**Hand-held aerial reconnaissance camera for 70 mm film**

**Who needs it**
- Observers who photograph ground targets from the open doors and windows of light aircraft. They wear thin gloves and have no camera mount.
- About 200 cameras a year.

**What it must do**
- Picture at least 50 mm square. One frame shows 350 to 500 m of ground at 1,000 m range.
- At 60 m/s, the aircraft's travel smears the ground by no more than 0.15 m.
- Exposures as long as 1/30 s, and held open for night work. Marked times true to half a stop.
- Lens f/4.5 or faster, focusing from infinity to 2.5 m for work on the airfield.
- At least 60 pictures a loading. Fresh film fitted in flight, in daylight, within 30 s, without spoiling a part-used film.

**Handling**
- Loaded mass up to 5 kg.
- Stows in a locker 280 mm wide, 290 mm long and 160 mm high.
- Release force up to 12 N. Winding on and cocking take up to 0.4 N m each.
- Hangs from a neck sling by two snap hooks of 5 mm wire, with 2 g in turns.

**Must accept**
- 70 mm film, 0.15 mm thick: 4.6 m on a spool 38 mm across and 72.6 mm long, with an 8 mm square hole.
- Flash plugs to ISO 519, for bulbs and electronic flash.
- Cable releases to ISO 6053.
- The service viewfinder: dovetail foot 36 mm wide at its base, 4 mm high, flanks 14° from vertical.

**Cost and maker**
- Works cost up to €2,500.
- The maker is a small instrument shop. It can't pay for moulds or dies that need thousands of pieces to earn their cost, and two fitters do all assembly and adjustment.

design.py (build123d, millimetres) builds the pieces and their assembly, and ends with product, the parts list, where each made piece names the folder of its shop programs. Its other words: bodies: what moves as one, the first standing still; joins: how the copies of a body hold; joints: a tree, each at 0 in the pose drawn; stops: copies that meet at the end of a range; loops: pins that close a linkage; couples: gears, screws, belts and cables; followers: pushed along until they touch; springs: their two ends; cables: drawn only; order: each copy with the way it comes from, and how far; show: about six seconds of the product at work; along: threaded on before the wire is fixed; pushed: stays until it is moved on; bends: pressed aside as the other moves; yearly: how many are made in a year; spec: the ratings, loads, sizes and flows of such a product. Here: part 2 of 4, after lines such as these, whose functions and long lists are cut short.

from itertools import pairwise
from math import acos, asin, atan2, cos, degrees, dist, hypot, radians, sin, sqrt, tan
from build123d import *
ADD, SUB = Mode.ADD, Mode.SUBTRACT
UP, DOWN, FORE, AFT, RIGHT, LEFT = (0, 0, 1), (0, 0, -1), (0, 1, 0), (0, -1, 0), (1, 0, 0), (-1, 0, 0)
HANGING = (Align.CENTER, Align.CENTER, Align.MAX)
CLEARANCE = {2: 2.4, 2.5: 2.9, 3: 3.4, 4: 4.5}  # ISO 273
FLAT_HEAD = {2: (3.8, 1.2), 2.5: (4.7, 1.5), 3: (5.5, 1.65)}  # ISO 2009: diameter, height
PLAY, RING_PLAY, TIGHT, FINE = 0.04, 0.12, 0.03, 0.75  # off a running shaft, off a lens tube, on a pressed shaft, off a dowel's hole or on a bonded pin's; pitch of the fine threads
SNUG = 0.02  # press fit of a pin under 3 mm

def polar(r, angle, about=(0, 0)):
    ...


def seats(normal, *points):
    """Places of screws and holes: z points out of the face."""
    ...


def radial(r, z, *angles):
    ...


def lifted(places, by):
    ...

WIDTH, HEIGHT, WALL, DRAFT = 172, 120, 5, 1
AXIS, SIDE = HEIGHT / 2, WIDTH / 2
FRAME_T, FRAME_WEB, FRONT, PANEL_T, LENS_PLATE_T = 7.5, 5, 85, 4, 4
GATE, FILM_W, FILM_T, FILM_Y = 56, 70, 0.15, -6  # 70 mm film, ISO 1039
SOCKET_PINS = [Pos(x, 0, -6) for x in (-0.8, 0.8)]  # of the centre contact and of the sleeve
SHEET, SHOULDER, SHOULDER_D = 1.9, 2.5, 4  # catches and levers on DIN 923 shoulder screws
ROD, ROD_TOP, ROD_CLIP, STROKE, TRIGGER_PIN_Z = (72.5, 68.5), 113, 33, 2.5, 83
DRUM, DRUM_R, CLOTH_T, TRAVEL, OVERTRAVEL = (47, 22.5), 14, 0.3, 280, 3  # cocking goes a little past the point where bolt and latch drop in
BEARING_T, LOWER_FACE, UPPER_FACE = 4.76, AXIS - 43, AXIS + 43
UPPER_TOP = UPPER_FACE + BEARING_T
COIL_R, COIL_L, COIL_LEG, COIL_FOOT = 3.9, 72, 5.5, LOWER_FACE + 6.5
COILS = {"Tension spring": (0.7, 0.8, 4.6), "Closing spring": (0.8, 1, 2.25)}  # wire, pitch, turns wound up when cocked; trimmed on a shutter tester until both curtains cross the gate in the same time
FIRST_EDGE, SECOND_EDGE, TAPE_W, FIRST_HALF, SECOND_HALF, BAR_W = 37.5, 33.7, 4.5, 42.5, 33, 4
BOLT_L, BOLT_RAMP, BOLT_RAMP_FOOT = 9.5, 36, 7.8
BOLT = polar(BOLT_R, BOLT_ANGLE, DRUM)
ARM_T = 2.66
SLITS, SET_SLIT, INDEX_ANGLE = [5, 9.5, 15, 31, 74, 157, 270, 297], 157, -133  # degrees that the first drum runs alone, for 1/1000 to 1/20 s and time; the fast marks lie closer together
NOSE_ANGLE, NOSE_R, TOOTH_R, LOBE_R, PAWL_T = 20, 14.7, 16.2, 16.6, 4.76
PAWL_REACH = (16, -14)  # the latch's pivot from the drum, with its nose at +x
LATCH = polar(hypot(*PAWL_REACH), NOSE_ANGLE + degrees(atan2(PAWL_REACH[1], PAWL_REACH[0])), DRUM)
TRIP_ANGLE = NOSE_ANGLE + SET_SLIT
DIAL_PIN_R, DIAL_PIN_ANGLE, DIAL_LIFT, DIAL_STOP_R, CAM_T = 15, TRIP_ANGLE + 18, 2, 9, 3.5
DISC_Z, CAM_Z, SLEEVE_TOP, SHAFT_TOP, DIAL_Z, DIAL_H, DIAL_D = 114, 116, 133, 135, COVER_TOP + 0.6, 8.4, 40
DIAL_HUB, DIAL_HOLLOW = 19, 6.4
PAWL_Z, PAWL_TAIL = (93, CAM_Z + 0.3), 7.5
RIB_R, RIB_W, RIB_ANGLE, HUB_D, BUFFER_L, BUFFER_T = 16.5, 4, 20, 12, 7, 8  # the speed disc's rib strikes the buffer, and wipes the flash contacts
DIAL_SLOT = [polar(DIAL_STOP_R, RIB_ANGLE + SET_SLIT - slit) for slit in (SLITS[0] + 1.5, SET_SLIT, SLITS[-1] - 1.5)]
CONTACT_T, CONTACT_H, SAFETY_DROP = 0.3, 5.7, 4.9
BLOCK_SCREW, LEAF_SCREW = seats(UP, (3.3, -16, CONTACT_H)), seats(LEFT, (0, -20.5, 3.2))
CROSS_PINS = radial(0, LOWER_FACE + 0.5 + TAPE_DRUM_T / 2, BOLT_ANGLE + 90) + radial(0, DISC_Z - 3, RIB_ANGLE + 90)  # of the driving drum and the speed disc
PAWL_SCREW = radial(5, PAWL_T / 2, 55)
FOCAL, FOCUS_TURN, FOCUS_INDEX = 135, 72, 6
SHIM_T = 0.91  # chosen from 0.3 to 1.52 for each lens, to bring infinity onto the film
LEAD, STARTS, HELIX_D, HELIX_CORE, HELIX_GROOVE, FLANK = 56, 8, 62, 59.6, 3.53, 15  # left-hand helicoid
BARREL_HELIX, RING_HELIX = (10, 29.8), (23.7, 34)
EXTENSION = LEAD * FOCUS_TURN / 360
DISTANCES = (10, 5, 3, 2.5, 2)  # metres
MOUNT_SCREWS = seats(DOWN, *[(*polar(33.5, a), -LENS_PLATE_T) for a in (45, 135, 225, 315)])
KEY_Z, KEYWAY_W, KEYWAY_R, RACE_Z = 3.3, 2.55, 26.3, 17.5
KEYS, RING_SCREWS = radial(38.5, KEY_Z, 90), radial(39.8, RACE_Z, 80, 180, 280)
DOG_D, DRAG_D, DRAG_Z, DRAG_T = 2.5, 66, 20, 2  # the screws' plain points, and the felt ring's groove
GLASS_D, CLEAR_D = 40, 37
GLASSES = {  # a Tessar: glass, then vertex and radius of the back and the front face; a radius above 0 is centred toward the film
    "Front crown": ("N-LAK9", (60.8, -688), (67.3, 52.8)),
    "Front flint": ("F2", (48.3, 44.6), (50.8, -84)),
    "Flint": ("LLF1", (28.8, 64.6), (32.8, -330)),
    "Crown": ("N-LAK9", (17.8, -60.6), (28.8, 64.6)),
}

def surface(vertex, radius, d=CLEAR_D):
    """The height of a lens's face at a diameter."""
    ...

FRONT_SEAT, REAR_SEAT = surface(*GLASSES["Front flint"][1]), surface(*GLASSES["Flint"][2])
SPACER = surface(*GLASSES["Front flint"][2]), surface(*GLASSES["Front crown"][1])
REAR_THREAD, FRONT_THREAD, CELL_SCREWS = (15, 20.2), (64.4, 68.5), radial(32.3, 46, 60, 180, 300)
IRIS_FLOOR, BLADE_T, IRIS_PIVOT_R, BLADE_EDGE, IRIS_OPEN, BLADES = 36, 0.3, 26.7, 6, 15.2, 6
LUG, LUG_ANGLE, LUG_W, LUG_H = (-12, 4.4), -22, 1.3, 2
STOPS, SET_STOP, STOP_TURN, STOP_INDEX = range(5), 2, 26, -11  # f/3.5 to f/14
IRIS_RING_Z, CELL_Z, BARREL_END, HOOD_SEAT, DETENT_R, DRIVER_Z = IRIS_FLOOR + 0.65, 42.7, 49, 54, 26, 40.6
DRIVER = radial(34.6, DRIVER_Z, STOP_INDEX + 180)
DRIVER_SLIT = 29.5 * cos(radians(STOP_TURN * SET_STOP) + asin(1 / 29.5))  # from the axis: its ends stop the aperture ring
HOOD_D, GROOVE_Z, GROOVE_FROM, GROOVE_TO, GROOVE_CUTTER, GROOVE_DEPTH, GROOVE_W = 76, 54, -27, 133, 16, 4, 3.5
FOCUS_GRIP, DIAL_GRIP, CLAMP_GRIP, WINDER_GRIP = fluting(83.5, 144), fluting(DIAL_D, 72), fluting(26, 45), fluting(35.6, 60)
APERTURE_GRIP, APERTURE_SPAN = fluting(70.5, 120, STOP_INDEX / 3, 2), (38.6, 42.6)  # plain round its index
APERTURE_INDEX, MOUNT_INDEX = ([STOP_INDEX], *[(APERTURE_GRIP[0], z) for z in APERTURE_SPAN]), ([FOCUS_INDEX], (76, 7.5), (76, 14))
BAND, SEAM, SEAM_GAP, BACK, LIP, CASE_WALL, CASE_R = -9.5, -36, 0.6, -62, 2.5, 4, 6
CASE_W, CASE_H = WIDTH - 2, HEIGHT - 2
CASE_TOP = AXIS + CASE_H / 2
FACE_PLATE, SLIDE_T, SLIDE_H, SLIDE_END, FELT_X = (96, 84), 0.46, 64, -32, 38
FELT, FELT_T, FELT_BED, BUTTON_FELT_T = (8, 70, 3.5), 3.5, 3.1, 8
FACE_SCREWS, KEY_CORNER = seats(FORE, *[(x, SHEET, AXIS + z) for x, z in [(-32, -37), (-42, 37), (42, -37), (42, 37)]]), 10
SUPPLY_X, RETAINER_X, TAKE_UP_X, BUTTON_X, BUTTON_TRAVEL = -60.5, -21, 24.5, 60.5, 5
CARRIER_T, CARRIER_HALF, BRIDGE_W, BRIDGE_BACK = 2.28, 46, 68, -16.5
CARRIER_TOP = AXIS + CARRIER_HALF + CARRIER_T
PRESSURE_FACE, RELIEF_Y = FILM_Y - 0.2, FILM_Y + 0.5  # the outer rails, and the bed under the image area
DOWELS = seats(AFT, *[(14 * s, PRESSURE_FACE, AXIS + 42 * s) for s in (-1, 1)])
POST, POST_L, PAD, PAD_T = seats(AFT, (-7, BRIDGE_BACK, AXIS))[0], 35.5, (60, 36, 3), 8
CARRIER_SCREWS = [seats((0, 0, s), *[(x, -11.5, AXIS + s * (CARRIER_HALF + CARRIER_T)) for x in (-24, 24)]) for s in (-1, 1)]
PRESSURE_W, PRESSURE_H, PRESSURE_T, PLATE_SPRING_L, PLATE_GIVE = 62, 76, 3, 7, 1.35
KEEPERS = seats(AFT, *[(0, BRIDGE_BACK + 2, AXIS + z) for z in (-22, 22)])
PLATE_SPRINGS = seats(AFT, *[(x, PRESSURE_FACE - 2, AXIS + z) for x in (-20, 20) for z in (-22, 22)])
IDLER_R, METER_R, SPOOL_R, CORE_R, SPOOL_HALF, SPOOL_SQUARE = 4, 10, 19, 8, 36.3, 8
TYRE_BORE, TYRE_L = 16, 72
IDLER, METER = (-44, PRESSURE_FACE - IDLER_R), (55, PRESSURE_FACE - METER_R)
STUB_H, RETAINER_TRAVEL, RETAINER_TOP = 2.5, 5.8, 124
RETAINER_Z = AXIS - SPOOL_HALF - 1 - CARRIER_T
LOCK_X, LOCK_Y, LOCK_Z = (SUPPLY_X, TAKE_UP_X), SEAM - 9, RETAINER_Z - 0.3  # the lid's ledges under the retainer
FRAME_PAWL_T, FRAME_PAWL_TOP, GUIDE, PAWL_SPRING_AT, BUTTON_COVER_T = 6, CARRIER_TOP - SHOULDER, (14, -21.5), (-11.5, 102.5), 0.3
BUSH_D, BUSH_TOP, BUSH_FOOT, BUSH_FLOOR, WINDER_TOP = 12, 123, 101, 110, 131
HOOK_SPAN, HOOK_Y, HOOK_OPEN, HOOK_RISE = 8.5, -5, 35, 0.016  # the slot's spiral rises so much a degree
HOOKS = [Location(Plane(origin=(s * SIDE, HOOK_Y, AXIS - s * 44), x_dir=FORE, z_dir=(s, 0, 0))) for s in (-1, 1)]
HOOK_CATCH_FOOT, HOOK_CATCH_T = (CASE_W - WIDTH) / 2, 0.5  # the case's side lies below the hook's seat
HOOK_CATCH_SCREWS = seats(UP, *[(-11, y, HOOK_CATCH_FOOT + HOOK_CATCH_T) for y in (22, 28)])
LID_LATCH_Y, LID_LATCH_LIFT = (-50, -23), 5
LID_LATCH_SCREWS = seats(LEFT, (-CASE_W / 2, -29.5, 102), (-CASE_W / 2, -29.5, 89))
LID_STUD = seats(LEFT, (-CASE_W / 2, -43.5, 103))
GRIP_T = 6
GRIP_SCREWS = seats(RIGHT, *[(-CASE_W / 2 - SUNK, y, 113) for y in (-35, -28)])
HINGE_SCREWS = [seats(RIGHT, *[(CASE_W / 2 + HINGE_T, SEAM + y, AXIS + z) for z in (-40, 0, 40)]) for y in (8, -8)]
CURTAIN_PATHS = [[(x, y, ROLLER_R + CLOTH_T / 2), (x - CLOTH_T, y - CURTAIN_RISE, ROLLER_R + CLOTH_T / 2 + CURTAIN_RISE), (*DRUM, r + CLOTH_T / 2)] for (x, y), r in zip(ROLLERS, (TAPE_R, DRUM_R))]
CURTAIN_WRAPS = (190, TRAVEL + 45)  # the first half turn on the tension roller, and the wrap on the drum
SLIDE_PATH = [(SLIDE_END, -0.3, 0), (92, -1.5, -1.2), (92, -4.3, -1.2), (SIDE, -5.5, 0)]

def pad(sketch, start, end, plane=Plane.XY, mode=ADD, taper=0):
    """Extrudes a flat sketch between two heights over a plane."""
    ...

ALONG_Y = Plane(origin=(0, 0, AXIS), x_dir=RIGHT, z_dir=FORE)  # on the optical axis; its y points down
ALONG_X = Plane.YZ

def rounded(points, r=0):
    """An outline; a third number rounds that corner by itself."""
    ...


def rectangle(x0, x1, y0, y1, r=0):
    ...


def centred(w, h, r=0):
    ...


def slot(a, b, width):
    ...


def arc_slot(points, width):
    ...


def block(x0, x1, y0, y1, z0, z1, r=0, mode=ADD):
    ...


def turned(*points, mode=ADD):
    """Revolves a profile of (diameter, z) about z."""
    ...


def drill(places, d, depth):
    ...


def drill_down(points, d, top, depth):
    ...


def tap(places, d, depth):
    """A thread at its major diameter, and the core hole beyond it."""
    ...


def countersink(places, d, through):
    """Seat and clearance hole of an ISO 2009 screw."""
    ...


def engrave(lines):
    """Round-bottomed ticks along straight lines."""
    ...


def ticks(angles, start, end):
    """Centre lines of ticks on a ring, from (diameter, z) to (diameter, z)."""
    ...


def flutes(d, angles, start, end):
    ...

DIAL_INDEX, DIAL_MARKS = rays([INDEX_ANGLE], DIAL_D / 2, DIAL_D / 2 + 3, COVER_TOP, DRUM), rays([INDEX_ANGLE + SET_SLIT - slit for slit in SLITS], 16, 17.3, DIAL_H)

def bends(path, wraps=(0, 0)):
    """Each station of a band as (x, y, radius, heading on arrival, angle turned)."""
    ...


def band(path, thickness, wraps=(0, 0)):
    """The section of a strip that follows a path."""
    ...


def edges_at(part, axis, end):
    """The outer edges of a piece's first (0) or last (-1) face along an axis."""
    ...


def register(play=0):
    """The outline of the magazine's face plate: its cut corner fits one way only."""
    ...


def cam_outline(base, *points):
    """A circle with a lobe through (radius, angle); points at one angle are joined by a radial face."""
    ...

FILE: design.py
def make_spring_plug():
    """Turned by its slot to tension the curtain, then locked by a nut."""
    foot = -BEARING_T - 3.5
    with BuildPart() as p:
        turned((0, foot), (4, foot), (4, -1.5), (3, -1.5), (3, 0), (12, 0), (12, 0.5), (10 - PLAY, 0.5), (10 - PLAY, 4.5), (6, 4.5), (6, 18), (0, 18))
        drill_down([(COIL_R, -1)], 1, 4.5, 4.5)
        block(-3, 3, -0.6, 0.6, foot, foot + 1, mode=SUB)
    return p.part

def make_curtain_spring(wire):
    with BuildPart() as p:
        turned(*[(2 * COIL_R + s * wire, z) for s, z in [(-1, -wire / 2), (1, -wire / 2), (1, COIL_L + wire / 2), (-1, COIL_L + wire / 2)]])
        for z, s in ((0, -1), (COIL_L, 1)):
            with BuildLine(mode=Mode.PRIVATE) as leg:
                FilletPolyline((COIL_R, -0.2 * s, z), (COIL_R, s, z), (COIL_R, s, z + s * COIL_LEG), radius=1)
            sweep(Plane(leg.line @ 0, z_dir=leg.line % 0) * Face(Wire.make_circle(wire / 2 - 0.01)), leg.line)
    return p.part


def make_tension_spring():
    return make_curtain_spring(COILS["Tension spring"][0])


def make_closing_spring():
    """Stiffer and less wound than the first curtain's: its harder start makes up for the shorter run-up."""
    return make_curtain_spring(COILS["Closing spring"][0])


def cloth(n, half):
    """From the dead turn that is cemented round its tension roller to the drum."""
    pad(band(CURTAIN_PATHS[n][:2], CLOTH_T, (CURTAIN_WRAPS[0], 100)), -half, half)
    pad(band(CURTAIN_PATHS[n][1:], CLOTH_T, (100, CURTAIN_WRAPS[1])), -half, half)


def make_first_curtain():
    with BuildPart() as p:
        cloth(0, FIRST_HALF)
        for y0, x0 in ((0, FIRST_EDGE), (DRUM[1] - 10, 0)):
            block(x0, SIDE, y0, FRONT, TAPE_W - FIRST_HALF, FIRST_HALF - TAPE_W, mode=SUB)  # leaves two tapes
    return p.part


def make_second_curtain():
    with BuildPart() as p:
        cloth(1, SECOND_HALF)
        for x1, y1 in ((SECOND_EDGE, DRUM[1] - 10), (0, FRONT)):
            block(-SIDE, x1, 0, y1, TAPE_W - SECOND_HALF, SECOND_HALF - TAPE_W, mode=SUB)  # leaves two tapes
    return p.part


def on_curtain(n, x, side):
    """The place of an edge bar on the front (1) or back (-1) of a curtain."""
    *centre, r, heading, _ = bends(CURTAIN_PATHS[n])[-1]
    return Pos(*polar(r, heading - 90, centre), AXIS) * Rot(0, 0, heading) * Pos(x - DRUM[0], side * CLOTH_T, 0) * Rot(90, 0, 0)


def make_edge_bar(half=SECOND_HALF):
    """Spans its curtain from tape to tape."""
    with BuildPart() as p:
        pad(centred(BAR_W, 2 * half), -CLOTH_T / 2, CLOTH_T / 2)
    return p.part


def make_long_bar():
    return make_edge_bar(FIRST_HALF)


def speed_holes():
    return [polar(DIAL_PIN_R, DIAL_PIN_ANGLE + slit - SET_SLIT) for slit in SLITS]


def make_speed_disc():
    foot = UPPER_TOP + 0.2
    with BuildPart() as p:
        turned((0, foot), (HUB_D, foot), (HUB_D, DISC_Z), (0, DISC_Z))
        pad(slot((0, 0), polar(RIB_R - RIB_W / 2, RIB_ANGLE), RIB_W), foot, DISC_Z)
        fillet([e for e in p.edges().filter_by(Axis.Z) if e.center().X < HUB_D / 2 - 0.001 and abs(hypot(e.center().X, e.center().Y) - HUB_D / 2) < 0.01], 1.6)
        turned((0, DISC_Z), (33.6, DISC_Z), (33.6, CAM_Z), (0, CAM_Z))
        drill_down([(0, 0)], 5, CAM_Z, CAM_Z - foot)
        drill_down(speed_holes(), 1.6, CAM_Z, CAM_Z - DISC_Z)  # the three fastest run into each other, and their cusps hold the pin
        drill_down([polar(DIAL_STOP_R, RIB_ANGLE)], 2.5 - SNUG, CAM_Z, CAM_Z - foot)
        drill(lifted(CROSS_PINS[1:], HUB_D / 2), 2, HUB_D)
    return p.part


def make_trip_cam():
    """The ends of its slot stop the lifted dial at the first and the last hole, short of tripping the latch."""
    top = CAM_Z + CAM_T
    with BuildPart() as p:
        pad(cam_outline(NOSE_R, (NOSE_R, TRIP_ANGLE - 9.5), (LOBE_R, TRIP_ANGLE + 2.5), (LOBE_R, TRIP_ANGLE + 32), (NOSE_R, TRIP_ANGLE + 50)), CAM_Z, top)
        pad(arc_slot(DIAL_SLOT, 3.2), CAM_Z, top, mode=SUB)
        turned((0, CAM_Z), (11 - PLAY, CAM_Z), (11 - PLAY, SLEEVE_TOP), (0, SLEEVE_TOP))
        drill_down([(0, 0)], 8, SLEEVE_TOP, 11)
        drill_down([(0, 0)], 5, SLEEVE_TOP, SLEEVE_TOP - CAM_Z)
        drill_down([polar(DIAL_PIN_R, DIAL_PIN_ANGLE)], 2, top, CAM_T)
    return p.part


def make_dial_pin():
    with BuildPart() as p:
        turned((0, -1.5), (1.2, -1.5), (1.5, -1.35), (1.5, 0), (2 + SNUG, 0), (2 + SNUG, CAM_T), (0, CAM_T))
    return p.part


def make_speed_dial():
    with BuildPart() as p:
        turned((11, 0), (DIAL_D, 0), (DIAL_D, DIAL_H - 1.5), (DIAL_D - 3, DIAL_H), (12, DIAL_H), (11, DIAL_H - 0.5))
        flutes(*DIAL_GRIP, 0, DIAL_H)
        turned((DIAL_HUB, 0), (DIAL_D - 3.4, 0), (DIAL_D - 3.4, DIAL_HOLLOW), (DIAL_HUB, DIAL_HOLLOW), mode=SUB)  # it spins with the curtain, so it is kept light
        drill(radial(DIAL_D / 2, 2.1, 0), 3.2, 3)
        drill(radial(DIAL_HUB / 2, 2.1, 0), 3, DIAL_HUB / 2)
        engrave(DIAL_MARKS)
    return p.part


def make_dial_cap():
    with BuildPart() as p:
        turned((0, -4.5), (3, -4.5), (3, -1.5), (2.3, -1.5), (2.3, 0), (10.5, 0), (10.5, 2.9), (7.5, 3.5), (0, 3.5))
        drill_down([polar(3.4, a) for a in (20, 200)], 1.3, 3.5, 1.8)  # for a pin spanner
    return p.part


def make_latch_shaft():
    grooves = [(d, z + dz) for z in (UPPER_FACE - 0.7, UPPER_TOP + 0.05) for d, dz in ((4 - PLAY, 0), (3.2, 0), (3.2, 0.65), (4 - PLAY, 0.65))]  # DIN 6799
    foot, top = LOWER_FACE - BEARING_T, PAWL_Z[1] + PAWL_T
    with BuildPart() as p:
        turned((0, foot), (4 - PLAY, foot), *grooves, (4 - PLAY, top), (0, top))
    return p.part

def make_pawl():
    """One holds the centre drum's tooth; its twin, on the same shaft, is lifted by the trip cam."""
    x, y = NOSE_R - PAWL_REACH[0], -PAWL_REACH[1]
    finger = rounded([(x + 1.5, 0), (2.8, 0), (x + 3, y), (x, y), (x + 0.3, y - 3), (x + 0.3, 0)])
    with BuildPart() as p:
        pad(Rot(0, 0, NOSE_ANGLE) * finger, 0, PAWL_T)
        block(0, PAWL_TAIL + 2.5, -2, 2, 0, PAWL_T, 1)
        turned((0, 0), (8.4, 0), (8.4, PAWL_T), (0, PAWL_T))
        fillet([e for e in p.edges().filter_by(Axis.Z) if abs(hypot(e.center().X, e.center().Y) - 4.2) < 0.01], 1.6)
        drill_down([(0, 0)], 4, PAWL_T, PAWL_T)
        drill(PAWL_SCREW, 2.5, 5)
        drill(seats(AFT, (PAWL_TAIL, -2, PAWL_T / 2)), 3.3, 1)
    return p.part


def make_release_rod():
    foot, shoulder = LOWER_FACE - BEARING_T - ARM_T, LOWER_FACE - BEARING_T
    with BuildPart() as p:
        turned((0, foot), (3, foot), (3, shoulder), (4 - PLAY, shoulder), (4 - PLAY, ROD_CLIP), (3.2, ROD_CLIP), (3.2, ROD_CLIP + 0.65), (4 - PLAY, ROD_CLIP + 0.65), (4 - PLAY, ROD_TOP), (0, ROD_TOP))
        drill(seats(FORE, (0, 2, TRIGGER_PIN_Z)), 2.2, 4)
    return p.part


def make_release_arm():
    with BuildPart() as p:
        pad(slot(BOLT, ROD, 7), -ARM_T, 0)
        drill_down([BOLT, ROD], 3 - TIGHT, 0, ARM_T)
    return p.part

def make_release_bolt():
    """Its ramp lets the drum pass while it is cocked; its square back holds it."""
    with BuildPart() as p:
        turned((0, 0), (3, 0), (3, BOLT_L), (0, BOLT_L))
        pad(rounded([polar(along, BOLT_RAMP, (-1.5, BOLT_RAMP_FOOT)) for along in (-1, 5)] + [(-3, BOLT_L + 2)]), -2, 2, ALONG_X, SUB)
    return p.part


def make_contact_block(foot=0):
    with BuildPart() as p:
        block(CONTACT_T, 6.3, -23, -13, foot, CONTACT_H)
        countersink(BLOCK_SCREW, 2, CONTACT_H - foot)
        drill(LEAF_SCREW, 2, 7)
    return p.part


def make_safety_block():
    return make_contact_block(-SAFETY_DROP)


def make_contact_leaf():
    with BuildPart() as p:
        pad(rounded([(-26, 1.6), (3, 1.6), (3, 4.8), (-26, 4.8)], 1), 0, CONTACT_T, ALONG_X)
        drill(LEAF_SCREW, 2, 1)
    return p.part


def make_spring(outer, wire, length):
    """A compression spring at its fitted length."""
    with BuildPart() as p:
        turned((outer - 2 * wire, 0), (outer, 0), (outer, length), (outer - 2 * wire, length))
    return p.part


SPRINGS = {  # outer diameter, wire, fitted length, free length, active coils
    "Release spring": (5.8, 0.6, ROD_CLIP - LOWER_FACE, 24, 12),
    "Dial spring": (7.5, 0.7, SHAFT_TOP - SLEEVE_TOP + 11, 19, 7),
    "Latch spring": (3, 0.25, LATCH[1] - 1 - FRAME_WEB + 2, 14, 14),
    "Plate spring": (4, 0.4, PLATE_SPRING_L, 9, 6),
    "Pawl spring": (4, 0.45, 13.5, 19, 12),
    "Retainer spring": (7.7, 0.7, RETAINER_TOP - BUSH_FLOOR, 19, 6),
}


# ---------------------------------------------------------------- lens
def make_lens_mount():
    race, drag = (RACE_Z - (DOG_D + PLAY) / 2, RACE_Z + (DOG_D + PLAY) / 2), (DRAG_Z, DRAG_Z + DRAG_T)
    with BuildPart() as p:
        turned((56, 0), (77.5, 0), (77.5, 5.5), (76, 6.3), (76, 14), (70 - RING_PLAY, 14), (70 - RING_PLAY, race[0]), (67, race[0]), (67, race[1]), (70 - RING_PLAY, race[1]),
               (70 - RING_PLAY, drag[0]), (DRAG_D, drag[0]), (DRAG_D, drag[1]), (70 - RING_PLAY, drag[1]), (70 - RING_PLAY, 23.5), (62.6, 23.5), (62.6, 9), (56, 9))
        tap(MOUNT_SCREWS, 2.5, 10.8)
        drill(lifted(KEYS, 1), 4, 13)
        engrave(ticks(*MOUNT_INDEX))
    return p.part


def make_felt_ring():
    """Greased: it damps the focus ring and keeps dust from the helicoid."""
    with BuildPart() as p:
        turned((DRAG_D, DRAG_Z), (70.6, DRAG_Z), (70.6, DRAG_Z + DRAG_T), (DRAG_D, DRAG_Z + DRAG_T))
    return p.part


def make_focus_shim():
    with BuildPart() as p:
        turned((57, -SHIM_T), (77, -SHIM_T), (77, 0), (57, 0))
        drill(MOUNT_SCREWS, 3.2, LENS_PLATE_T)
    return p.part


def focus_angle(metres):
    """How far the ring turns from infinity to a distance, measured from the film."""
    k = 1000 * metres / FOCAL - 2
    return FOCAL * (k - sqrt(k * k - 4)) / 2 / LEAD * 360


FOCUS_SCALE = ([FOCUS_INDEX, *[FOCUS_INDEX - focus_angle(m) for m in DISTANCES]], (79, 14.1), (80.2, 18))
STOP_SCALE = ([STOP_INDEX + STOP_TURN * (SET_STOP - stop) for stop in STOPS], (67, 36), (67, 38.5))


def groove_width(d):
    """The width of a helicoid groove at a distance d beyond the middle of its depth."""
    return HELIX_GROOVE + 2 * d * tan(radians(FLANK))


def helicoid(span, inside):
    """Cuts the trapezoidal grooves; the ring's lie half a pitch from the barrel's."""
    middle, half, start = (HELIX_D + HELIX_CORE) / 4, (HELIX_D - HELIX_CORE) / 4 + PLAY, span[0] - HELIX_GROOVE
    section = rounded([(middle + d * (-1 if inside else 1), start + s * groove_width(d) / 2) for d, s in [(-half, -1), (-half, 1), (half + 0.3, 1), (half + 0.3, -1)]])
    path = Edge.make_helix(LEAD, span[1] - start + HELIX_GROOVE / 2 + 0.3, middle, (0, 0, start), lefthand=True)
    groove = sweep(Plane.XZ * section.face(), path, is_frenet=True, mode=Mode.PRIVATE)
    for k in range(STARTS):
        add(Rot(0, 0, 360 * ((k + inside / 2) / STARTS - start / LEAD)) * groove, mode=SUB)


def make_focus_ring():
    with BuildPart() as p:
        turned((70, 14.9), (71.2, 14.1), (79, 14.1), (82, 24), (FOCUS_GRIP[0], 24), (FOCUS_GRIP[0], 33), (80, RING_HELIX[1]), (HELIX_CORE, RING_HELIX[1]), (HELIX_CORE, RING_HELIX[0]), (70, RING_HELIX[0]))
        helicoid(RING_HELIX, True)
        flutes(*FOCUS_GRIP, 23, 34)
        drill(lifted(RING_SCREWS, 1), 4, 8)
        engrave(ticks(*FOCUS_SCALE))
    return p.part


def make_barrel():
    start, end = REAR_THREAD
    with BuildPart() as p:
        turned((48, -12), (56 - RING_PLAY, -12), (56 - RING_PLAY, BARREL_HELIX[0]), (HELIX_D, BARREL_HELIX[0]), (HELIX_D, BARREL_HELIX[1]), (59, BARREL_HELIX[1]), (59, 34.3), (67, 34.3), (67, 38.5),
               (65 - RING_PLAY, 38.5), (65 - RING_PLAY, BARREL_END), (59, BARREL_END), (59, IRIS_FLOOR), (34, IRIS_FLOOR), (34, REAR_SEAT), (GLASS_D + PLAY, REAR_SEAT),
               (GLASS_D + PLAY, end + 2), (42.4, end + 2), (42.4, end), (42, end), (42, start), (48, start))
        helicoid(BARREL_HELIX, False)
        pad(slot((0, KEY_Z), (0, KEY_Z - EXTENSION), KEYWAY_W), KEYWAY_R, 29, ALONG_X.rotated((0, 0, 90)), SUB)  # keyway
        pad(Rot(0, 0, STOP_INDEX + 180) * rectangle(DRIVER_SLIT, 40, -40, 40), DRIVER_Z - 1.1, DRIVER_Z + 1.1, mode=SUB)
        drill_down([polar(IRIS_PIVOT_R, 360 / BLADES * k) for k in range(BLADES)], 2 + TIGHT, IRIS_FLOOR, 4)
        countersink(CELL_SCREWS, 2, 4)
        engrave(ticks(*STOP_SCALE))
    return p.part


def make_aperture_ring():
    foot, top = APERTURE_SPAN
    with BuildPart() as p:
        turned((65, foot), (APERTURE_GRIP[0], foot), (APERTURE_GRIP[0], top), (65, top))
        flutes(*APERTURE_GRIP, foot, top)
        drill(lifted(DRIVER, 1), 2.05, 4)
        engrave(ticks(*APERTURE_INDEX))
    return p.part


def blade_angle(stop):
    """Each stop brings a blade's edge nearer to the axis by the root of 2."""
    return degrees(acos((IRIS_OPEN / sqrt(2) ** stop + BLADE_EDGE) / IRIS_PIVOT_R)) - 90


def blade_place(k, stop=SET_STOP):
    return Rot(0, 0, 360 / BLADES * k) * Pos(IRIS_PIVOT_R, 0, IRIS_FLOOR + k % 2 * BLADE_T) * Rot(0, 0, blade_angle(stop))


def blade_outline(tongue):
    """Flat, with the tongue of the lug reaching so far past the lug's middle."""
    root = [polar(across, LUG_ANGLE + 90, polar(along, LUG_ANGLE, LUG)) for along, across in [(-1.2, -LUG_W / 2 - 0.6), (-1.2, -LUG_W / 2), (tongue, -LUG_W / 2), (tongue, LUG_W / 2), (-3, LUG_W / 2)]]
    with BuildSketch(mode=Mode.PRIVATE) as s:
        add(rounded([(-28.6, -BLADE_EDGE, 0.3), (-7, -BLADE_EDGE, 2), (3.4, -1.4, 1.8), (0.9, 2.1, 1.8), (-9.5, 2.1, 1), *root, (-20, 7.3, 0.8)]))
        Circle(1.05, mode=SUB)
    return s.sketch


def make_iris_blade():
    lug = band([(-1, BLADE_T / 2, 0), (-1.5 * BLADE_T, 2 * BLADE_T, 1.5 * BLADE_T), (0, LUG_H, 0)], BLADE_T)
    with BuildPart() as p:
        pad(blade_outline(-1), 0, BLADE_T)
        pad(lug, -LUG_W / 2, LUG_W / 2, Plane(Pos(*LUG, 0) * Rot(0, 0, LUG_ANGLE) * Rot(90, 0, 0)))
    return p.part


def cam_track(k):
    """Where a blade's lug lies in the iris ring at each stop."""
    return [tuple((Rot(0, 0, STOP_TURN * (stop - SET_STOP)) * blade_place(k, stop) * Pos(*LUG, 0)).position)[:2] for stop in STOPS]


def make_iris_ring():
    top = CELL_Z - 0.1
    with BuildPart() as p:
        turned((34, IRIS_RING_Z), (50.6, IRIS_RING_Z), (50.6, IRIS_RING_Z + 0.6), (58.9, IRIS_RING_Z + 0.6), (58.9, top), (34, top))
        for k in range(BLADES):
            for half in (cam_track(k)[:3], cam_track(k)[2:]):
                pad(arc_slot(half, 1.6), IRIS_RING_Z, IRIS_RING_Z + 1.9, mode=SUB)
        with Locations(*[(*polar(DETENT_R, STOP_TURN * (stop - SET_STOP)), top) for stop in STOPS]):
            Cone(0, 0.6, 0.6, align=HANGING, mode=SUB)
        tap(DRIVER, 2, 8.6)
    return p.part


def make_front_cell():
    """Three screws set it in the barrel at one angle, so that its detent clicks on the marks."""
    start, end = FRONT_THREAD
    with BuildPart() as p:
        turned((CLEAR_D, CELL_Z), (59 - PLAY, CELL_Z), (59 - PLAY, BARREL_END), (61, BARREL_END), (62, BARREL_END + 0.5), (62, HOOD_SEAT), (48, HOOD_SEAT),
               (48, end), (42, end), (42, start), (42.4, start), (42.4, start - 1.5), (GLASS_D + PLAY, start - 1.5), (GLASS_D + PLAY, FRONT_SEAT), (CLEAR_D, FRONT_SEAT))
        tap(CELL_SCREWS, 2, 6.6)
        drill_down([(DETENT_R, 0)], 3, HOOD_SEAT, HOOD_SEAT - CELL_Z)
        drill_down([(0, -DETENT_R), (0, DETENT_R)], 2, HOOD_SEAT, 2)  # for a pin spanner
    return p.part


def make_lens_ring():
    with BuildPart() as p:
        turned((CLEAR_D, 0), (42, 0), (42, 4), (CLEAR_D, 4))
        block(-22, 22, -0.8, 0.8, 3, 4, mode=SUB)  # for a spanner
    return p.part


def make_lens_spacer():
    with BuildPart() as p:
        turned((CLEAR_D, SPACER[0]), (GLASS_D - PLAY, SPACER[0]), (GLASS_D - PLAY, SPACER[1]), (CLEAR_D, SPACER[1]))
    return p.part


def make_hood():
    r, lip = HOOD_D / 2 - GROOVE_DEPTH, GROOVE_W / 2 + GROOVE_DEPTH - 1
    cutter = rounded([(r, -GROOVE_W / 2), (r + 1, -GROOVE_W / 2), (r + GROOVE_DEPTH + 0.5, -lip - 0.5), (r + GROOVE_CUTTER / 2, -lip - 0.5), (r + GROOVE_CUTTER / 2, lip + 0.5), (r + GROOVE_DEPTH + 0.5, lip + 0.5), (r + 1, GROOVE_W / 2), (r, GROOVE_W / 2)])
    section = Pos(0, 0, GROOVE_Z) * (Plane.XZ * cutter.face())
    with BuildPart() as p:
        turned((65.3, 43), (68, 43), (68, 44.5), (HOOD_D, 49), (HOOD_D, 88), (HOOD_D - 1, 88.5), (73, 88.5), (73, 62), (56, 62), (56, HOOD_SEAT), (62.4, HOOD_SEAT), (62.4, HOOD_SEAT - 1.5), (62, HOOD_SEAT - 1.5),
               (62, BARREL_END + 0.3), (65.3, BARREL_END + 0.3))
        revolve(Rot(0, 0, GROOVE_FROM) * section, Axis.Z, GROOVE_TO - GROOVE_FROM, mode=SUB)
        for a in (GROOVE_FROM, GROOVE_TO):  # the groove runs out at the cutter's radius
            revolve(Rot(0, 0, a) * section, Axis((*polar(r + GROOVE_CUTTER / 2, a), 0), UP), mode=SUB)
    return p.part


def make_glass(name):
    """A lens between two spheres; a hollow face has a flat land outside the clear diameter."""
    _, back, front = GLASSES[name]
    with BuildPart() as p:
        with BuildSketch(Plane.XZ):
            with BuildLine():
                arcs = [ThreePointArc(*[(k * d / 2, surface(*face, k * d)) for k in (0, 0.5, 1)]) for face, hollow in ((back, back[1] > 0), (front, front[1] < 0)) for d in [CLEAR_D if hollow else GLASS_D]]
                (_, a, _), (_, b, _) = [arc @ 1 for arc in arcs]
                Line(arcs[0] @ 0, arcs[1] @ 0)
                Line((GLASS_D / 2, a), (GLASS_D / 2, b))
                for arc, z in zip(arcs, (a, b)):
                    if (arc @ 1).X < GLASS_D / 2 - 0.1:
                        Line(arc @ 1, (GLASS_D / 2, z))
            make_face()
        revolve(axis=Axis.Z)
    return p.part


# ---------------------------------------------------------------- magazine
def roof_notches(toward):
    """Half of the openings for the bosses and the button: toward is 1 in the shell, -1 in the lid."""
    for x in (SUPPLY_X, RETAINER_X, TAKE_UP_X):
        pad(slot((x, SEAM), (x, SEAM - 8 * toward), BUSH_D + 0.5), CASE_TOP - 6, HEIGHT, mode=SUB)
    block(BUTTON_X - 11, BUTTON_X + 3.6, SEAM + 3.6 * toward, SEAM - 10 * toward, CASE_TOP - 6, HEIGHT, 3.5, SUB)


def case_outline(inset):
    return centred(CASE_W - 2 * inset, CASE_H - 2 * inset, max(CASE_R - inset, 3))


def cavity(mouth, floor, ribs=()):
    """The cast hollow of the shell or the lid; ribs stand on its lower wall."""
    x, y, tip = CASE_W / 2 - CASE_WALL, CASE_H / 2 - CASE_WALL, AXIS - LOCK_Z - 2
    notches = [corner for at in ribs for corner in [(at - 3, y), (at - 3, tip, 2.5), (at + 3, tip, 2.5), (at + 3, y)]]
    with BuildPart(mode=Mode.PRIVATE) as p:
        extrude(ALONG_Y.offset(mouth) * rounded([(x, y), (x, -y), (-x, -y), (-x, y), *notches][::-1], 4), abs(floor - mouth), dir=(0, floor - mouth, 0), taper=DRAFT)
        fillet(edges_at(p, Axis.Y, -1 if floor > mouth else 0), 3)
    return p.part


def make_magazine_shell():
    with BuildPart() as p:
        pad(centred(WIDTH, HEIGHT, 1.5), BAND, 0, ALONG_Y)
        pad(case_outline(0), SEAM + SEAM_GAP / 2, BAND, ALONG_Y)
        pad(case_outline(CASE_WALL / 2 + 0.15), SEAM - LIP, SEAM + 1, ALONG_Y)  # light trap
        add(cavity(SEAM - LIP, -WALL), mode=SUB)
        pad(centred(BRIDGE_W, 2 * CARRIER_HALF, 3), PRESSURE_FACE, -WALL, ALONG_Y)  # outer rails for bridge and pressure plate
        pad(centred(BRIDGE_W, FILM_W + 0.4), PRESSURE_FACE, FILM_Y, ALONG_Y, SUB)  # inner rails for the film's margins
        pad(centred(BRIDGE_W, GATE + 2), FILM_Y, RELIEF_Y, ALONG_Y, SUB)  # nothing touches the image area
        pad(centred(GATE, GATE, 2.5), FILM_Y, 0, ALONG_Y, SUB)
        pad(rectangle(SLIDE_END - 1, WIDTH, -SLIDE_H / 2 - 0.2, SLIDE_H / 2 + 0.2, 3.5), -0.6, 0, ALONG_Y, SUB)
        pad(Pos(FELT_X, 0) * centred(*FELT), -FELT_BED, 0, ALONG_Y, SUB)
        roof_notches(1)
        drill(DOWELS, 3.1, 4.2)
        with Locations(*DOWELS):
            Cone(1.55, 2.3, 0.75, align=HANGING, mode=SUB)
        tap(FACE_SCREWS, 2, 5.6)
        tap(HOOKS, 3, 5.3)
        drill(LID_LATCH_SCREWS, 3, 6)
        drill(HINGE_SCREWS[0], 2, 6)
        drill([hook * screw for hook in HOOKS for screw in HOOK_CATCH_SCREWS], 2, 6)
    return p.part


def make_magazine_lid():
    with BuildPart() as p:
        pad(case_outline(0), BACK, SEAM - SEAM_GAP / 2, ALONG_Y)
        fillet(edges_at(p, Axis.Y, 0), 5)
        pad(case_outline(CASE_WALL / 2 - 0.15), SEAM - LIP, SEAM, ALONG_Y, SUB)
        add(cavity(SEAM - LIP, BACK + CASE_WALL, LOCK_X), mode=SUB)
        block(LOCK_X[0] - 5, LOCK_X[1] + 5, LOCK_Y, SEAM, LOCK_Z, AXIS, mode=SUB)  # with the lid shut, these ledges keep the spools on their spindles
        roof_notches(-1)
        drill(LID_STUD, 3, 6)
        drill(HINGE_SCREWS[1], 2, 6)
    return p.part


def make_face_plate():
    with BuildPart() as p:
        pad(register(), 0, SHEET, ALONG_Y)
        pad(centred(GATE + 1, GATE + 1, 2.5), 0, SHEET, ALONG_Y, SUB)
        countersink(FACE_SCREWS, 2, SHEET)
    return p.part

def make_dark_slide():
    with BuildPart() as p:
        pad(band(SLIDE_PATH, SLIDE_T), -SLIDE_H / 2, SLIDE_H / 2)
        fillet(p.edges().filter_by(Axis.Y).group_by(Axis.X)[0], 4)
    return p.part


def make_felt():
    """Shuts the dark slide's slot, with the slide in or out."""
    with BuildPart() as p:
        pad(centred(*FELT), 0, FELT_T)
    return p.part


def make_button_felt():
    """Soft (SAE F-26), and squeezed between the roof and the button's cover: it shuts off the well under the roof's slot."""
    with BuildPart() as p:
        pad(rectangle(BUTTON_X - BUTTON_TRAVEL - 12.5, BUTTON_X + 12.5, SEAM - 12, SEAM + 12, 2), 0, BUTTON_FELT_T)
        pad(slot((BUTTON_X, SEAM), (BUTTON_X - BUTTON_TRAVEL, SEAM), 7.2), 0, BUTTON_FELT_T, mode=SUB)
    return p.part


def make_button_cover():
    """Slides with the button under the felt, and covers the carrier's slot all the way."""
    with BuildPart() as p:
        turned((SHOULDER_D + 0.1, 0), (20, 0), (20, BUTTON_COVER_T), (SHOULDER_D + 0.1, BUTTON_COVER_T))
    return p.part

def make_hook():
    """The tail is the grip, and the finger stops it on the stud when open."""
    finger = [(*polar(across, HOOK_OPEN + 90, polar(along, HOOK_OPEN)), 1) for along, across in [(5.9, 2.15), (10.5, 2.15), (10.5, 5)]]
    with BuildPart() as p:
        pad(rounded([(-4.3, -13, 2), (0, -13, 2), (2, -9.5, 2), (HOOK_SPAN + 6.3, -9.5, 5), (HOOK_SPAN + 6.3, 3.4, 1), (HOOK_SPAN, 3.4), (HOOK_SPAN, 0), (HOOK_SPAN - 2.3, 1), *finger, (-4.3, 4.3, 4)]), 0, SHEET)  # outline
        pad(arc_slot([polar(HOOK_SPAN - 0.29 + HOOK_RISE * a, a) for a in (-17, 0, 25)], SHOULDER_D + 0.6), 0, SHEET, mode=SUB)
        drill_down([(0, 0)], 4.1, SHEET, SHEET)
    return p.part


def make_hook_catch():
    """A leaf spring that stops the hook's tail, until it is pressed flat on the magazine's side."""
    z = HOOK_CATCH_FOOT + HOOK_CATCH_T / 2
    with BuildPart() as p:
        pad(band([(33, z, 0), (19, z + 10, -10), (-16, 1.6, 0)], HOOK_CATCH_T), -20, 0, ALONG_X)
        pad(rectangle(-15.5, -6.5, -14, 31, 2), -2, 3, mode=Mode.INTERSECT)
        drill(HOOK_CATCH_SCREWS, CLEARANCE[2], HOOK_CATCH_T)
    return p.part


def lid_latch_side(top):
    """The latch's plate on the magazine's side: lifted, its notch lets the lid's stud go."""
    (back, front), (_, y, z) = LID_LATCH_Y, LID_STUD[0].position
    with BuildSketch(mode=Mode.PRIVATE) as s:
        add(rounded([(front, top), (back, top), (back, z - 2.5, 1), (y - 2.9, z - 2.5), (y - 2.3, z - 0.5), (y - 2.3, z + 2.3, 2), (y + 2.4, z + 2.3, 2), (y + 2.4, z - 2.5, 1), (SEAM, z - 2.5, 1), (SEAM, 78, 3), (front, 78, 3)]))
        for screw in LID_LATCH_SCREWS:
            _, y, z = screw.position
            add(slot((y, z - 0.15), (y, z + 0.15 - LID_LATCH_LIFT), SHOULDER_D + 0.4), mode=SUB)
    return s.sketch


def lid_latch_wing(root):
    return rounded([(root, LID_LATCH_Y[0]), (-72.5, LID_LATCH_Y[0], 8), (-72.5, LID_LATCH_Y[1], 8), (root, LID_LATCH_Y[1])])


def make_lid_latch():
    x, z = SHEET - CASE_W / 2, CASE_TOP - SHEET
    with BuildPart() as p:
        pad(lid_latch_side(z), -CASE_W / 2 - SHEET, -CASE_W / 2, ALONG_X)
        pad(band([(x - 1.5 * SHEET, z - 1, 0), (x, z, -1.5 * SHEET), (x + 1, z + 1.5 * SHEET, 0)], SHEET), -LID_LATCH_Y[1], -LID_LATCH_Y[0], Plane.XZ)
        pad(lid_latch_wing(x), CASE_TOP, CASE_TOP + SHEET)
        countersink(GRIP_SCREWS, 2, SHEET)
    return p.part


def make_latch_grip():
    x = -CASE_W / 2 - SHEET
    with BuildPart() as p:
        pad(rounded([(x, -38.5), (x, -24.5), (x - GRIP_T, -26, 0.8), (x - GRIP_T, -37, 0.8)]), 109.5, 116.5)
        tap(GRIP_SCREWS, 2, 5.7)
    return p.part


def make_bridge():
    """Backbone of the film carrier, which lifts out for loading: the film is laid over its open face."""
    with BuildPart() as p:
        pad(centred(BRIDGE_W, 2 * CARRIER_HALF), BRIDGE_BACK, PRESSURE_FACE, ALONG_Y)
        pad(centred(BRIDGE_W, FILM_W + 0.4), PRESSURE_FACE - 1, PRESSURE_FACE, ALONG_Y, SUB)
        pad(centred(PRESSURE_W + 0.4, PRESSURE_H + 0.4, 3.5), PRESSURE_FACE - PRESSURE_T - PLATE_GIVE, PRESSURE_FACE, ALONG_Y, SUB)
        drill([s * Rot(180, 0, 0) for s in PLATE_SPRINGS], 4.3, PLATE_SPRING_L)
        drill(lifted(KEEPERS, 2), 8.5, 2.5)
        drill(KEEPERS, 6.5, 5)
        drill([s * Rot(180, 0, 0) for s in DOWELS], 3 - TIGHT, 11)
        drill([POST], 4, 7)
        tap(CARRIER_SCREWS[0] + CARRIER_SCREWS[1], 3, 8.8)
        drill(seats(RIGHT, (BRIDGE_W / 2, *PAWL_SPRING_AT)), 4.3, 6)
    return p.part


def make_carrier_post():
    """The carrier's handle; the lid's pad presses it home."""
    with BuildPart() as p:
        turned((0, -5.5), (4, -5.5), (4, -1.5), (3, -1.5), (3, 0), (8, 0), (8, POST_L - 6), (20, POST_L - 6), (20, POST_L), (0, POST_L))
    return p.part


def make_carrier_pad():
    with BuildPart() as p:
        pad(centred(*PAD), -PAD_T, 0)
    return p.part


def make_pressure_plate():
    """Rests on the outer rails and leaves the film a channel; two screws in its bosses keep it on the bridge."""
    with BuildPart() as p:
        pad(centred(PRESSURE_W, PRESSURE_H, 3.5), PRESSURE_FACE - PRESSURE_T, PRESSURE_FACE, ALONG_Y)
        chamfer(edges_at(p, Axis.Y, -1), 0.8)  # leads the film in
        with Locations(*KEEPERS):
            Cylinder(3, 6, align=HANGING)
        tap(KEEPERS, 3, 4.8)
        drill(lifted(PLATE_SPRINGS, 1), 4.3, 1)
    return p.part


def make_carrier_plate(upper):
    """."""
    foot = AXIS + CARRIER_HALF if upper else AXIS - CARRIER_HALF - CARRIER_T
    top = foot + CARRIER_T
    outline = [(-50, -6.3), (62, -6.3), (75, -22), (75, -49), (40, -49), (34, -45), (-69, -45), (-69, -28)] if upper else [(-50, -6.3), (62, -6.3), (62, -22), (RETAINER_X + 6, -43), (RETAINER_X - 6, -43), (-50, -16)]
    with BuildPart() as p:
        pad(rounded(outline, 4), foot, top)
        drill_down([IDLER], 3, top, CARRIER_T)
        drill_down([METER], 4, top, CARRIER_T)
        drill(CARRIER_SCREWS[upper], CLEARANCE[3], CARRIER_T)
        if upper:
            drill_down([(SUPPLY_X, SEAM)], CLEARANCE[4], top, CARRIER_T)
            drill_down([(RETAINER_X, SEAM), (TAKE_UP_X, SEAM)], 10.3, top, CARRIER_T)
            for x, y in ((BUTTON_X, SEAM), GUIDE):
                pad(slot((x - 0.15, y), (x + 0.15 - BUTTON_TRAVEL, y), SHOULDER_D + 0.3), foot, top, mode=SUB)
        else:
            drill_down([(RETAINER_X, SEAM)], 4.1, top, CARRIER_T)
    return p.part


def make_carrier_top():
    return make_carrier_plate(True)


def make_carrier_floor():
    return make_carrier_plate(False)


def roller(r, journal):
    """Half the profile of a film roller between the carrier's plates, from its end to its middle."""
    end, shoulder = CARRIER_HALF + CARRIER_T, CARRIER_HALF - 0.1
    return [(0, end), (journal - PLAY, end), (journal - PLAY, shoulder), (2 * r, shoulder)]


def make_idler():
    half = roller(IDLER_R, 3)
    with BuildPart() as p:
        turned(*half, *[(d, -z) for d, z in half[::-1]])
    return p.part


def make_metering_roller():
    """One turn passes one frame; the frame pawl then drops into the notch at its top, and its rubber tyre stops the film."""
    with BuildPart() as p:
        turned(*roller(METER_R, 4), (2 * METER_R, TYRE_L / 2), (TYRE_BORE, TYRE_L / 2), *[(d, -z) for d, z in roller(TYRE_BORE / 2, 4)[::-1]])
        pad(slot((1 - METER_R, 0), (-2 * METER_R, 0), 3.2), FRAME_PAWL_TOP - FRAME_PAWL_T - 0.5 - AXIS, CARRIER_HALF, mode=SUB)
    return p.part


def make_frame_pawl():
    """Its long arm sets the two guides far apart, so that the spring cannot cock it."""
    edge, y = METER[0] - METER_R, METER[1]
    arm = [(40, GUIDE[1] + 4, 1.6), (GUIDE[0] - 4, GUIDE[1] + 4, 3), (GUIDE[0] - 4, GUIDE[1] - 4, 3), (40, GUIDE[1] - 4, 1.6)]
    with BuildPart() as p:
        pad(rounded([(40, SEAM - 7, 2), (BUTTON_X + 7, SEAM - 7, 2), (BUTTON_X + 7, SEAM + 7, 2), (edge - 1.6, SEAM + 7, 2), (edge - 1.6, y - 1.5, 1.6), (edge + 2.5, y - 1.5, 1.45), (edge + 2.5, y + 1.5, 1.45), (edge - 1.6, y + 1.5, 1.6),
                     (edge - 1.6, -8.3), (40, -8.3), *arm]), FRAME_PAWL_TOP - FRAME_PAWL_T, FRAME_PAWL_TOP)
        drill_down([(BUTTON_X, SEAM), GUIDE], 3, FRAME_PAWL_TOP, FRAME_PAWL_T)
        drill(seats(LEFT, (40, *PAWL_SPRING_AT)), 4.3, 1.5)
    return p.part


def make_pawl_button():
    neck, head = SHOULDER + BUTTON_COVER_T, CASE_TOP + 0.4 - FRAME_PAWL_TOP
    with BuildPart() as p:
        turned((0, -4.5), (3, -4.5), (3, -1.5), (2.3, -1.5), (2.3, 0), (SHOULDER_D, 0), (SHOULDER_D, neck), (6.8, neck), (6.8, head), (10.3, head), (10.3, head + 3.5), (9.3, head + 4), (6.5, head + 4), (6.5, head + 4.6), (0, head + 4.6))
    return p.part


def make_bush():
    """Carries the winding spindle, or the rod of the spool retainer; the roof lies in its groove, which traps the light."""
    under = CASE_TOP - CASE_WALL - 0.8
    with BuildPart() as p:
        turned((6, BUSH_FOOT), (10, BUSH_FOOT), (10, CARRIER_TOP - 1.5), (8.9, CARRIER_TOP - 1.5), (8.9, CARRIER_TOP), (16.5, CARRIER_TOP), (16.5, under), (BUSH_D, under),
               (BUSH_D, CASE_TOP + 0.3), (16.5, CASE_TOP + 0.3), (16.5, BUSH_TOP - 0.8), (14.9, BUSH_TOP), (8.5, BUSH_TOP), (8.5, BUSH_FLOOR), (6, BUSH_FLOOR))
    return p.part


def make_supply_boss():
    with BuildPart() as p:
        turned((CLEARANCE[4], CARRIER_TOP), (BUSH_D, CARRIER_TOP), (BUSH_D, CASE_TOP + 0.3), (18, CASE_TOP + 0.3), (18, BUSH_TOP - 1.5), (16.4, BUSH_TOP - 0.7), (13, BUSH_TOP - 0.7), (12, BUSH_TOP + 0.5),
               (8.5, BUSH_TOP + 0.5), (8.5, BUSH_TOP - 2), (CLEARANCE[4], BUSH_TOP - 2))
    return p.part


def make_supply_spindle():
    """Stands still: the spool drags on its shoulder."""
    top = CARRIER_HALF - SPOOL_HALF
    with BuildPart() as p:
        turned((0, -STUB_H), (SPOOL_SQUARE - 1.1, -STUB_H), (SPOOL_SQUARE - 0.1, 0.5 - STUB_H), (SPOOL_SQUARE - 0.1, 0), (12, 0), (12, top), (0, top))
        tap(seats(UP, (0, 0, top)), 4, 6.2)
    return p.part


def make_winding_spindle():
    foot = AXIS + SPOOL_HALF
    with BuildPart() as p:
        turned((0, foot - STUB_H), (10.5, foot - STUB_H), (10.5, foot), (14, foot), (14, BUSH_FOOT), (6 - PLAY, BUSH_FOOT), (6 - PLAY, WINDER_TOP), (0, WINDER_TOP))
        for size, start, end in ((SPOOL_SQUARE - 0.1, foot - STUB_H, foot), (4.7, WINDER_TOP - 6, WINDER_TOP)):
            pad(centred(20, 20) - centred(size, size), start, end, mode=SUB)
        tap(seats(UP, (0, 0, WINDER_TOP)), 3, 6.8)
    return p.part


def make_winding_knob():
    foot, top = BUSH_TOP + 0.8, WINDER_TOP + 4
    with BuildPart() as p:
        turned((6.2, foot - 5), (8.1, foot - 5), (8.1, foot), (34, foot), (WINDER_GRIP[0], foot + 0.8), (WINDER_GRIP[0], top - 1.5), (33.6, top - 0.5), (29, top), (28, top - 0.6), (12, top - 1.5), (10, top - 2), (10, WINDER_TOP + 0.2),
               (0, WINDER_TOP + 0.2), (0, WINDER_TOP - 6), (6.2, WINDER_TOP - 6))
        flutes(*WINDER_GRIP, foot, top)
        pad(centred(4.75, 4.75), WINDER_TOP - 6, top, mode=SUB)
    return p.part


def make_retainer_rod():
    foot, clip = AXIS - CARRIER_HALF - 2, RETAINER_Z - 0.6
    with BuildPart() as p:
        turned((0, foot), (4 - PLAY, foot), (4 - PLAY, clip), (3.2, clip), (3.2, RETAINER_Z + 0.05), (4 - PLAY, RETAINER_Z + 0.05), (4 - PLAY, RETAINER_Z + CARRIER_T + 0.1), (6 - PLAY, RETAINER_Z + CARRIER_T + 0.1),
               (6 - PLAY, RETAINER_TOP), (4 + TIGHT, RETAINER_TOP), (4 + TIGHT, RETAINER_TOP + 3.5), (0, RETAINER_TOP + 3.5))
    return p.part


def make_retainer_button():
    with BuildPart() as p:
        turned((4, 0), (8.1, 0), (8.1, 5.5), (7.1, 6), (0, 6), (0, 4.5), (4, 4.5))
    return p.part


def make_retainer_arm():
    with BuildPart() as p:
        pad(rounded([(SUPPLY_X - 7, SEAM - 7, 6), (TAKE_UP_X + 7, SEAM - 7, 6), (TAKE_UP_X + 7, SEAM + 7, 6), (RETAINER_X + 18, SEAM + 7, 3), (RETAINER_X + 12, BRIDGE_BACK - 0.2, 2), (RETAINER_X - 12, BRIDGE_BACK - 0.2, 2),
                     (RETAINER_X - 18, SEAM + 7, 3), (SUPPLY_X - 7, SEAM + 7, 6)]), 0, CARRIER_T)  # its nose slides on the bridge
        drill_down([(x, SEAM) for x in (SUPPLY_X, RETAINER_X, TAKE_UP_X)], 4, CARRIER_T, CARRIER_T)
    return p.part


def make_spool_stub():
    with BuildPart() as p:
        turned((0, -CARRIER_T), (4 + TIGHT, -CARRIER_T), (4 + TIGHT, 0), (12, 0), (12, 1), (SPOOL_SQUARE - 0.1, 1), (SPOOL_SQUARE - 0.1, STUB_H + 0.5), (SPOOL_SQUARE - 1.1, STUB_H + 1), (0, STUB_H + 1))
    return p.part


# ---------------------------------------------------------------- bought parts
def make_flat_screw(d, length):
    """ISO 2009."""
    head, height = FLAT_HEAD[d]
    with BuildPart() as p:
        turned((0, -length), (d, -length), (d, -height), (head, (head - d) / 2 - height), (head, 0), (0, 0))
        block(-d, d, -d / 8, d / 8, -d / 4, 0, mode=SUB)
    return p.part


def make_pan_screw(d, length, head, height, shoulder=0):
    """Slotted: ISO 1580, DIN 921, and with a shoulder DIN 923."""
    neck = [(d, 0), (SHOULDER_D, 0), (SHOULDER_D, shoulder)] if shoulder else [(d, 0)]
    top = shoulder + height
    with BuildPart() as p:
        turned((0, -length), (d, -length), *neck, (head, shoulder), (head, top - height / 4), (head - height, top), (0, top))
        block(-head, head, -d / 8, d / 8, top - height / 2, top, mode=SUB)
    return p.part


def make_set_screw(d, length, dog=0):
    """ISO 4026, and with a dog point ISO 4028."""
    point = [(DOG_D, -length), (DOG_D, dog - length), (d, dog - length)] if dog else [(0.76 * d, -length), (d, 0.12 * d - length)]
    with BuildPart() as p:
        turned((0, -length), *point, (d, 0), (0, 0))
        with BuildSketch():
            RegularPolygon(d / 4, 6, major_radius=False)
        extrude(amount=-0.4 * d, mode=SUB)
    return p.part


def make_pin(d, length):
    """ISO 2338, DIN 6325."""
    with BuildPart() as p:
        turned((0, 0), (0.8 * d, 0), (d, 0.1 * d), (d, length - 0.1 * d), (0.8 * d, length), (0, length))
    return p.part


def make_ring(bore, outer, height):
    """Bushes, sleeves and spring pins."""
    with BuildPart() as p:
        turned((bore, 0), (outer, 0), (outer, height), (bore, height))
    return p.part


def make_spring_washer(bore, outer, gap):
    with BuildPart() as p:
        turned((bore, -1), (outer, -1), (outer, 2), (bore, 2))
        pad(arc_slot([(-outer / 2, 0), (0, gap), (outer / 2, 0)], 0.25), -outer, outer, Plane.XZ, Mode.INTERSECT)
    return p.part


def make_clip():
    """DIN 6799 3.2."""
    with BuildPart() as p:
        turned((3.2, 0), (7, 0), (7, 0.6), (3.2, 0.6))
        pad(rounded([(0, -1.3), (4, -1.6), (4, 1.6), (0, 1.3)]), 0, 0.6, mode=SUB)
    return p.part


def make_nut(d, flats, height):
    with BuildPart() as p:
        with BuildSketch():
            RegularPolygon(flats / 2, 6, major_radius=False)
            Circle(d / 2, mode=SUB)
        extrude(amount=height)
    return p.part


def make_plunger():
    with BuildPart() as p:
        turned((0, -7), (3, -7), (3, 0), (1.55, 0), (1.55, -4), (0, -4))
        block(-2, 2, -0.2, 0.2, -7, -6.5, mode=SUB)
    return p.part


def make_plunger_ball():
    with BuildPart() as p:
        Sphere(0.75)
    return p.part


def make_flash_socket():
    """Coaxial, ISO 519; both poles are insulated from its thread."""
    with BuildPart() as p:
        turned((0, -4), (4, -4), (4, 0), (4.8, 0), (4.8, 0.6), (3.8, 0.6), (3.8, 5), (2.9, 5), (2.9, 1), (1.6, 1), (1.6, 4.5), (0, 4.5))
        with Locations(*lifted(SOCKET_PINS, 2)):
            Cylinder(0.4, 2, align=HANGING)
    return p.part
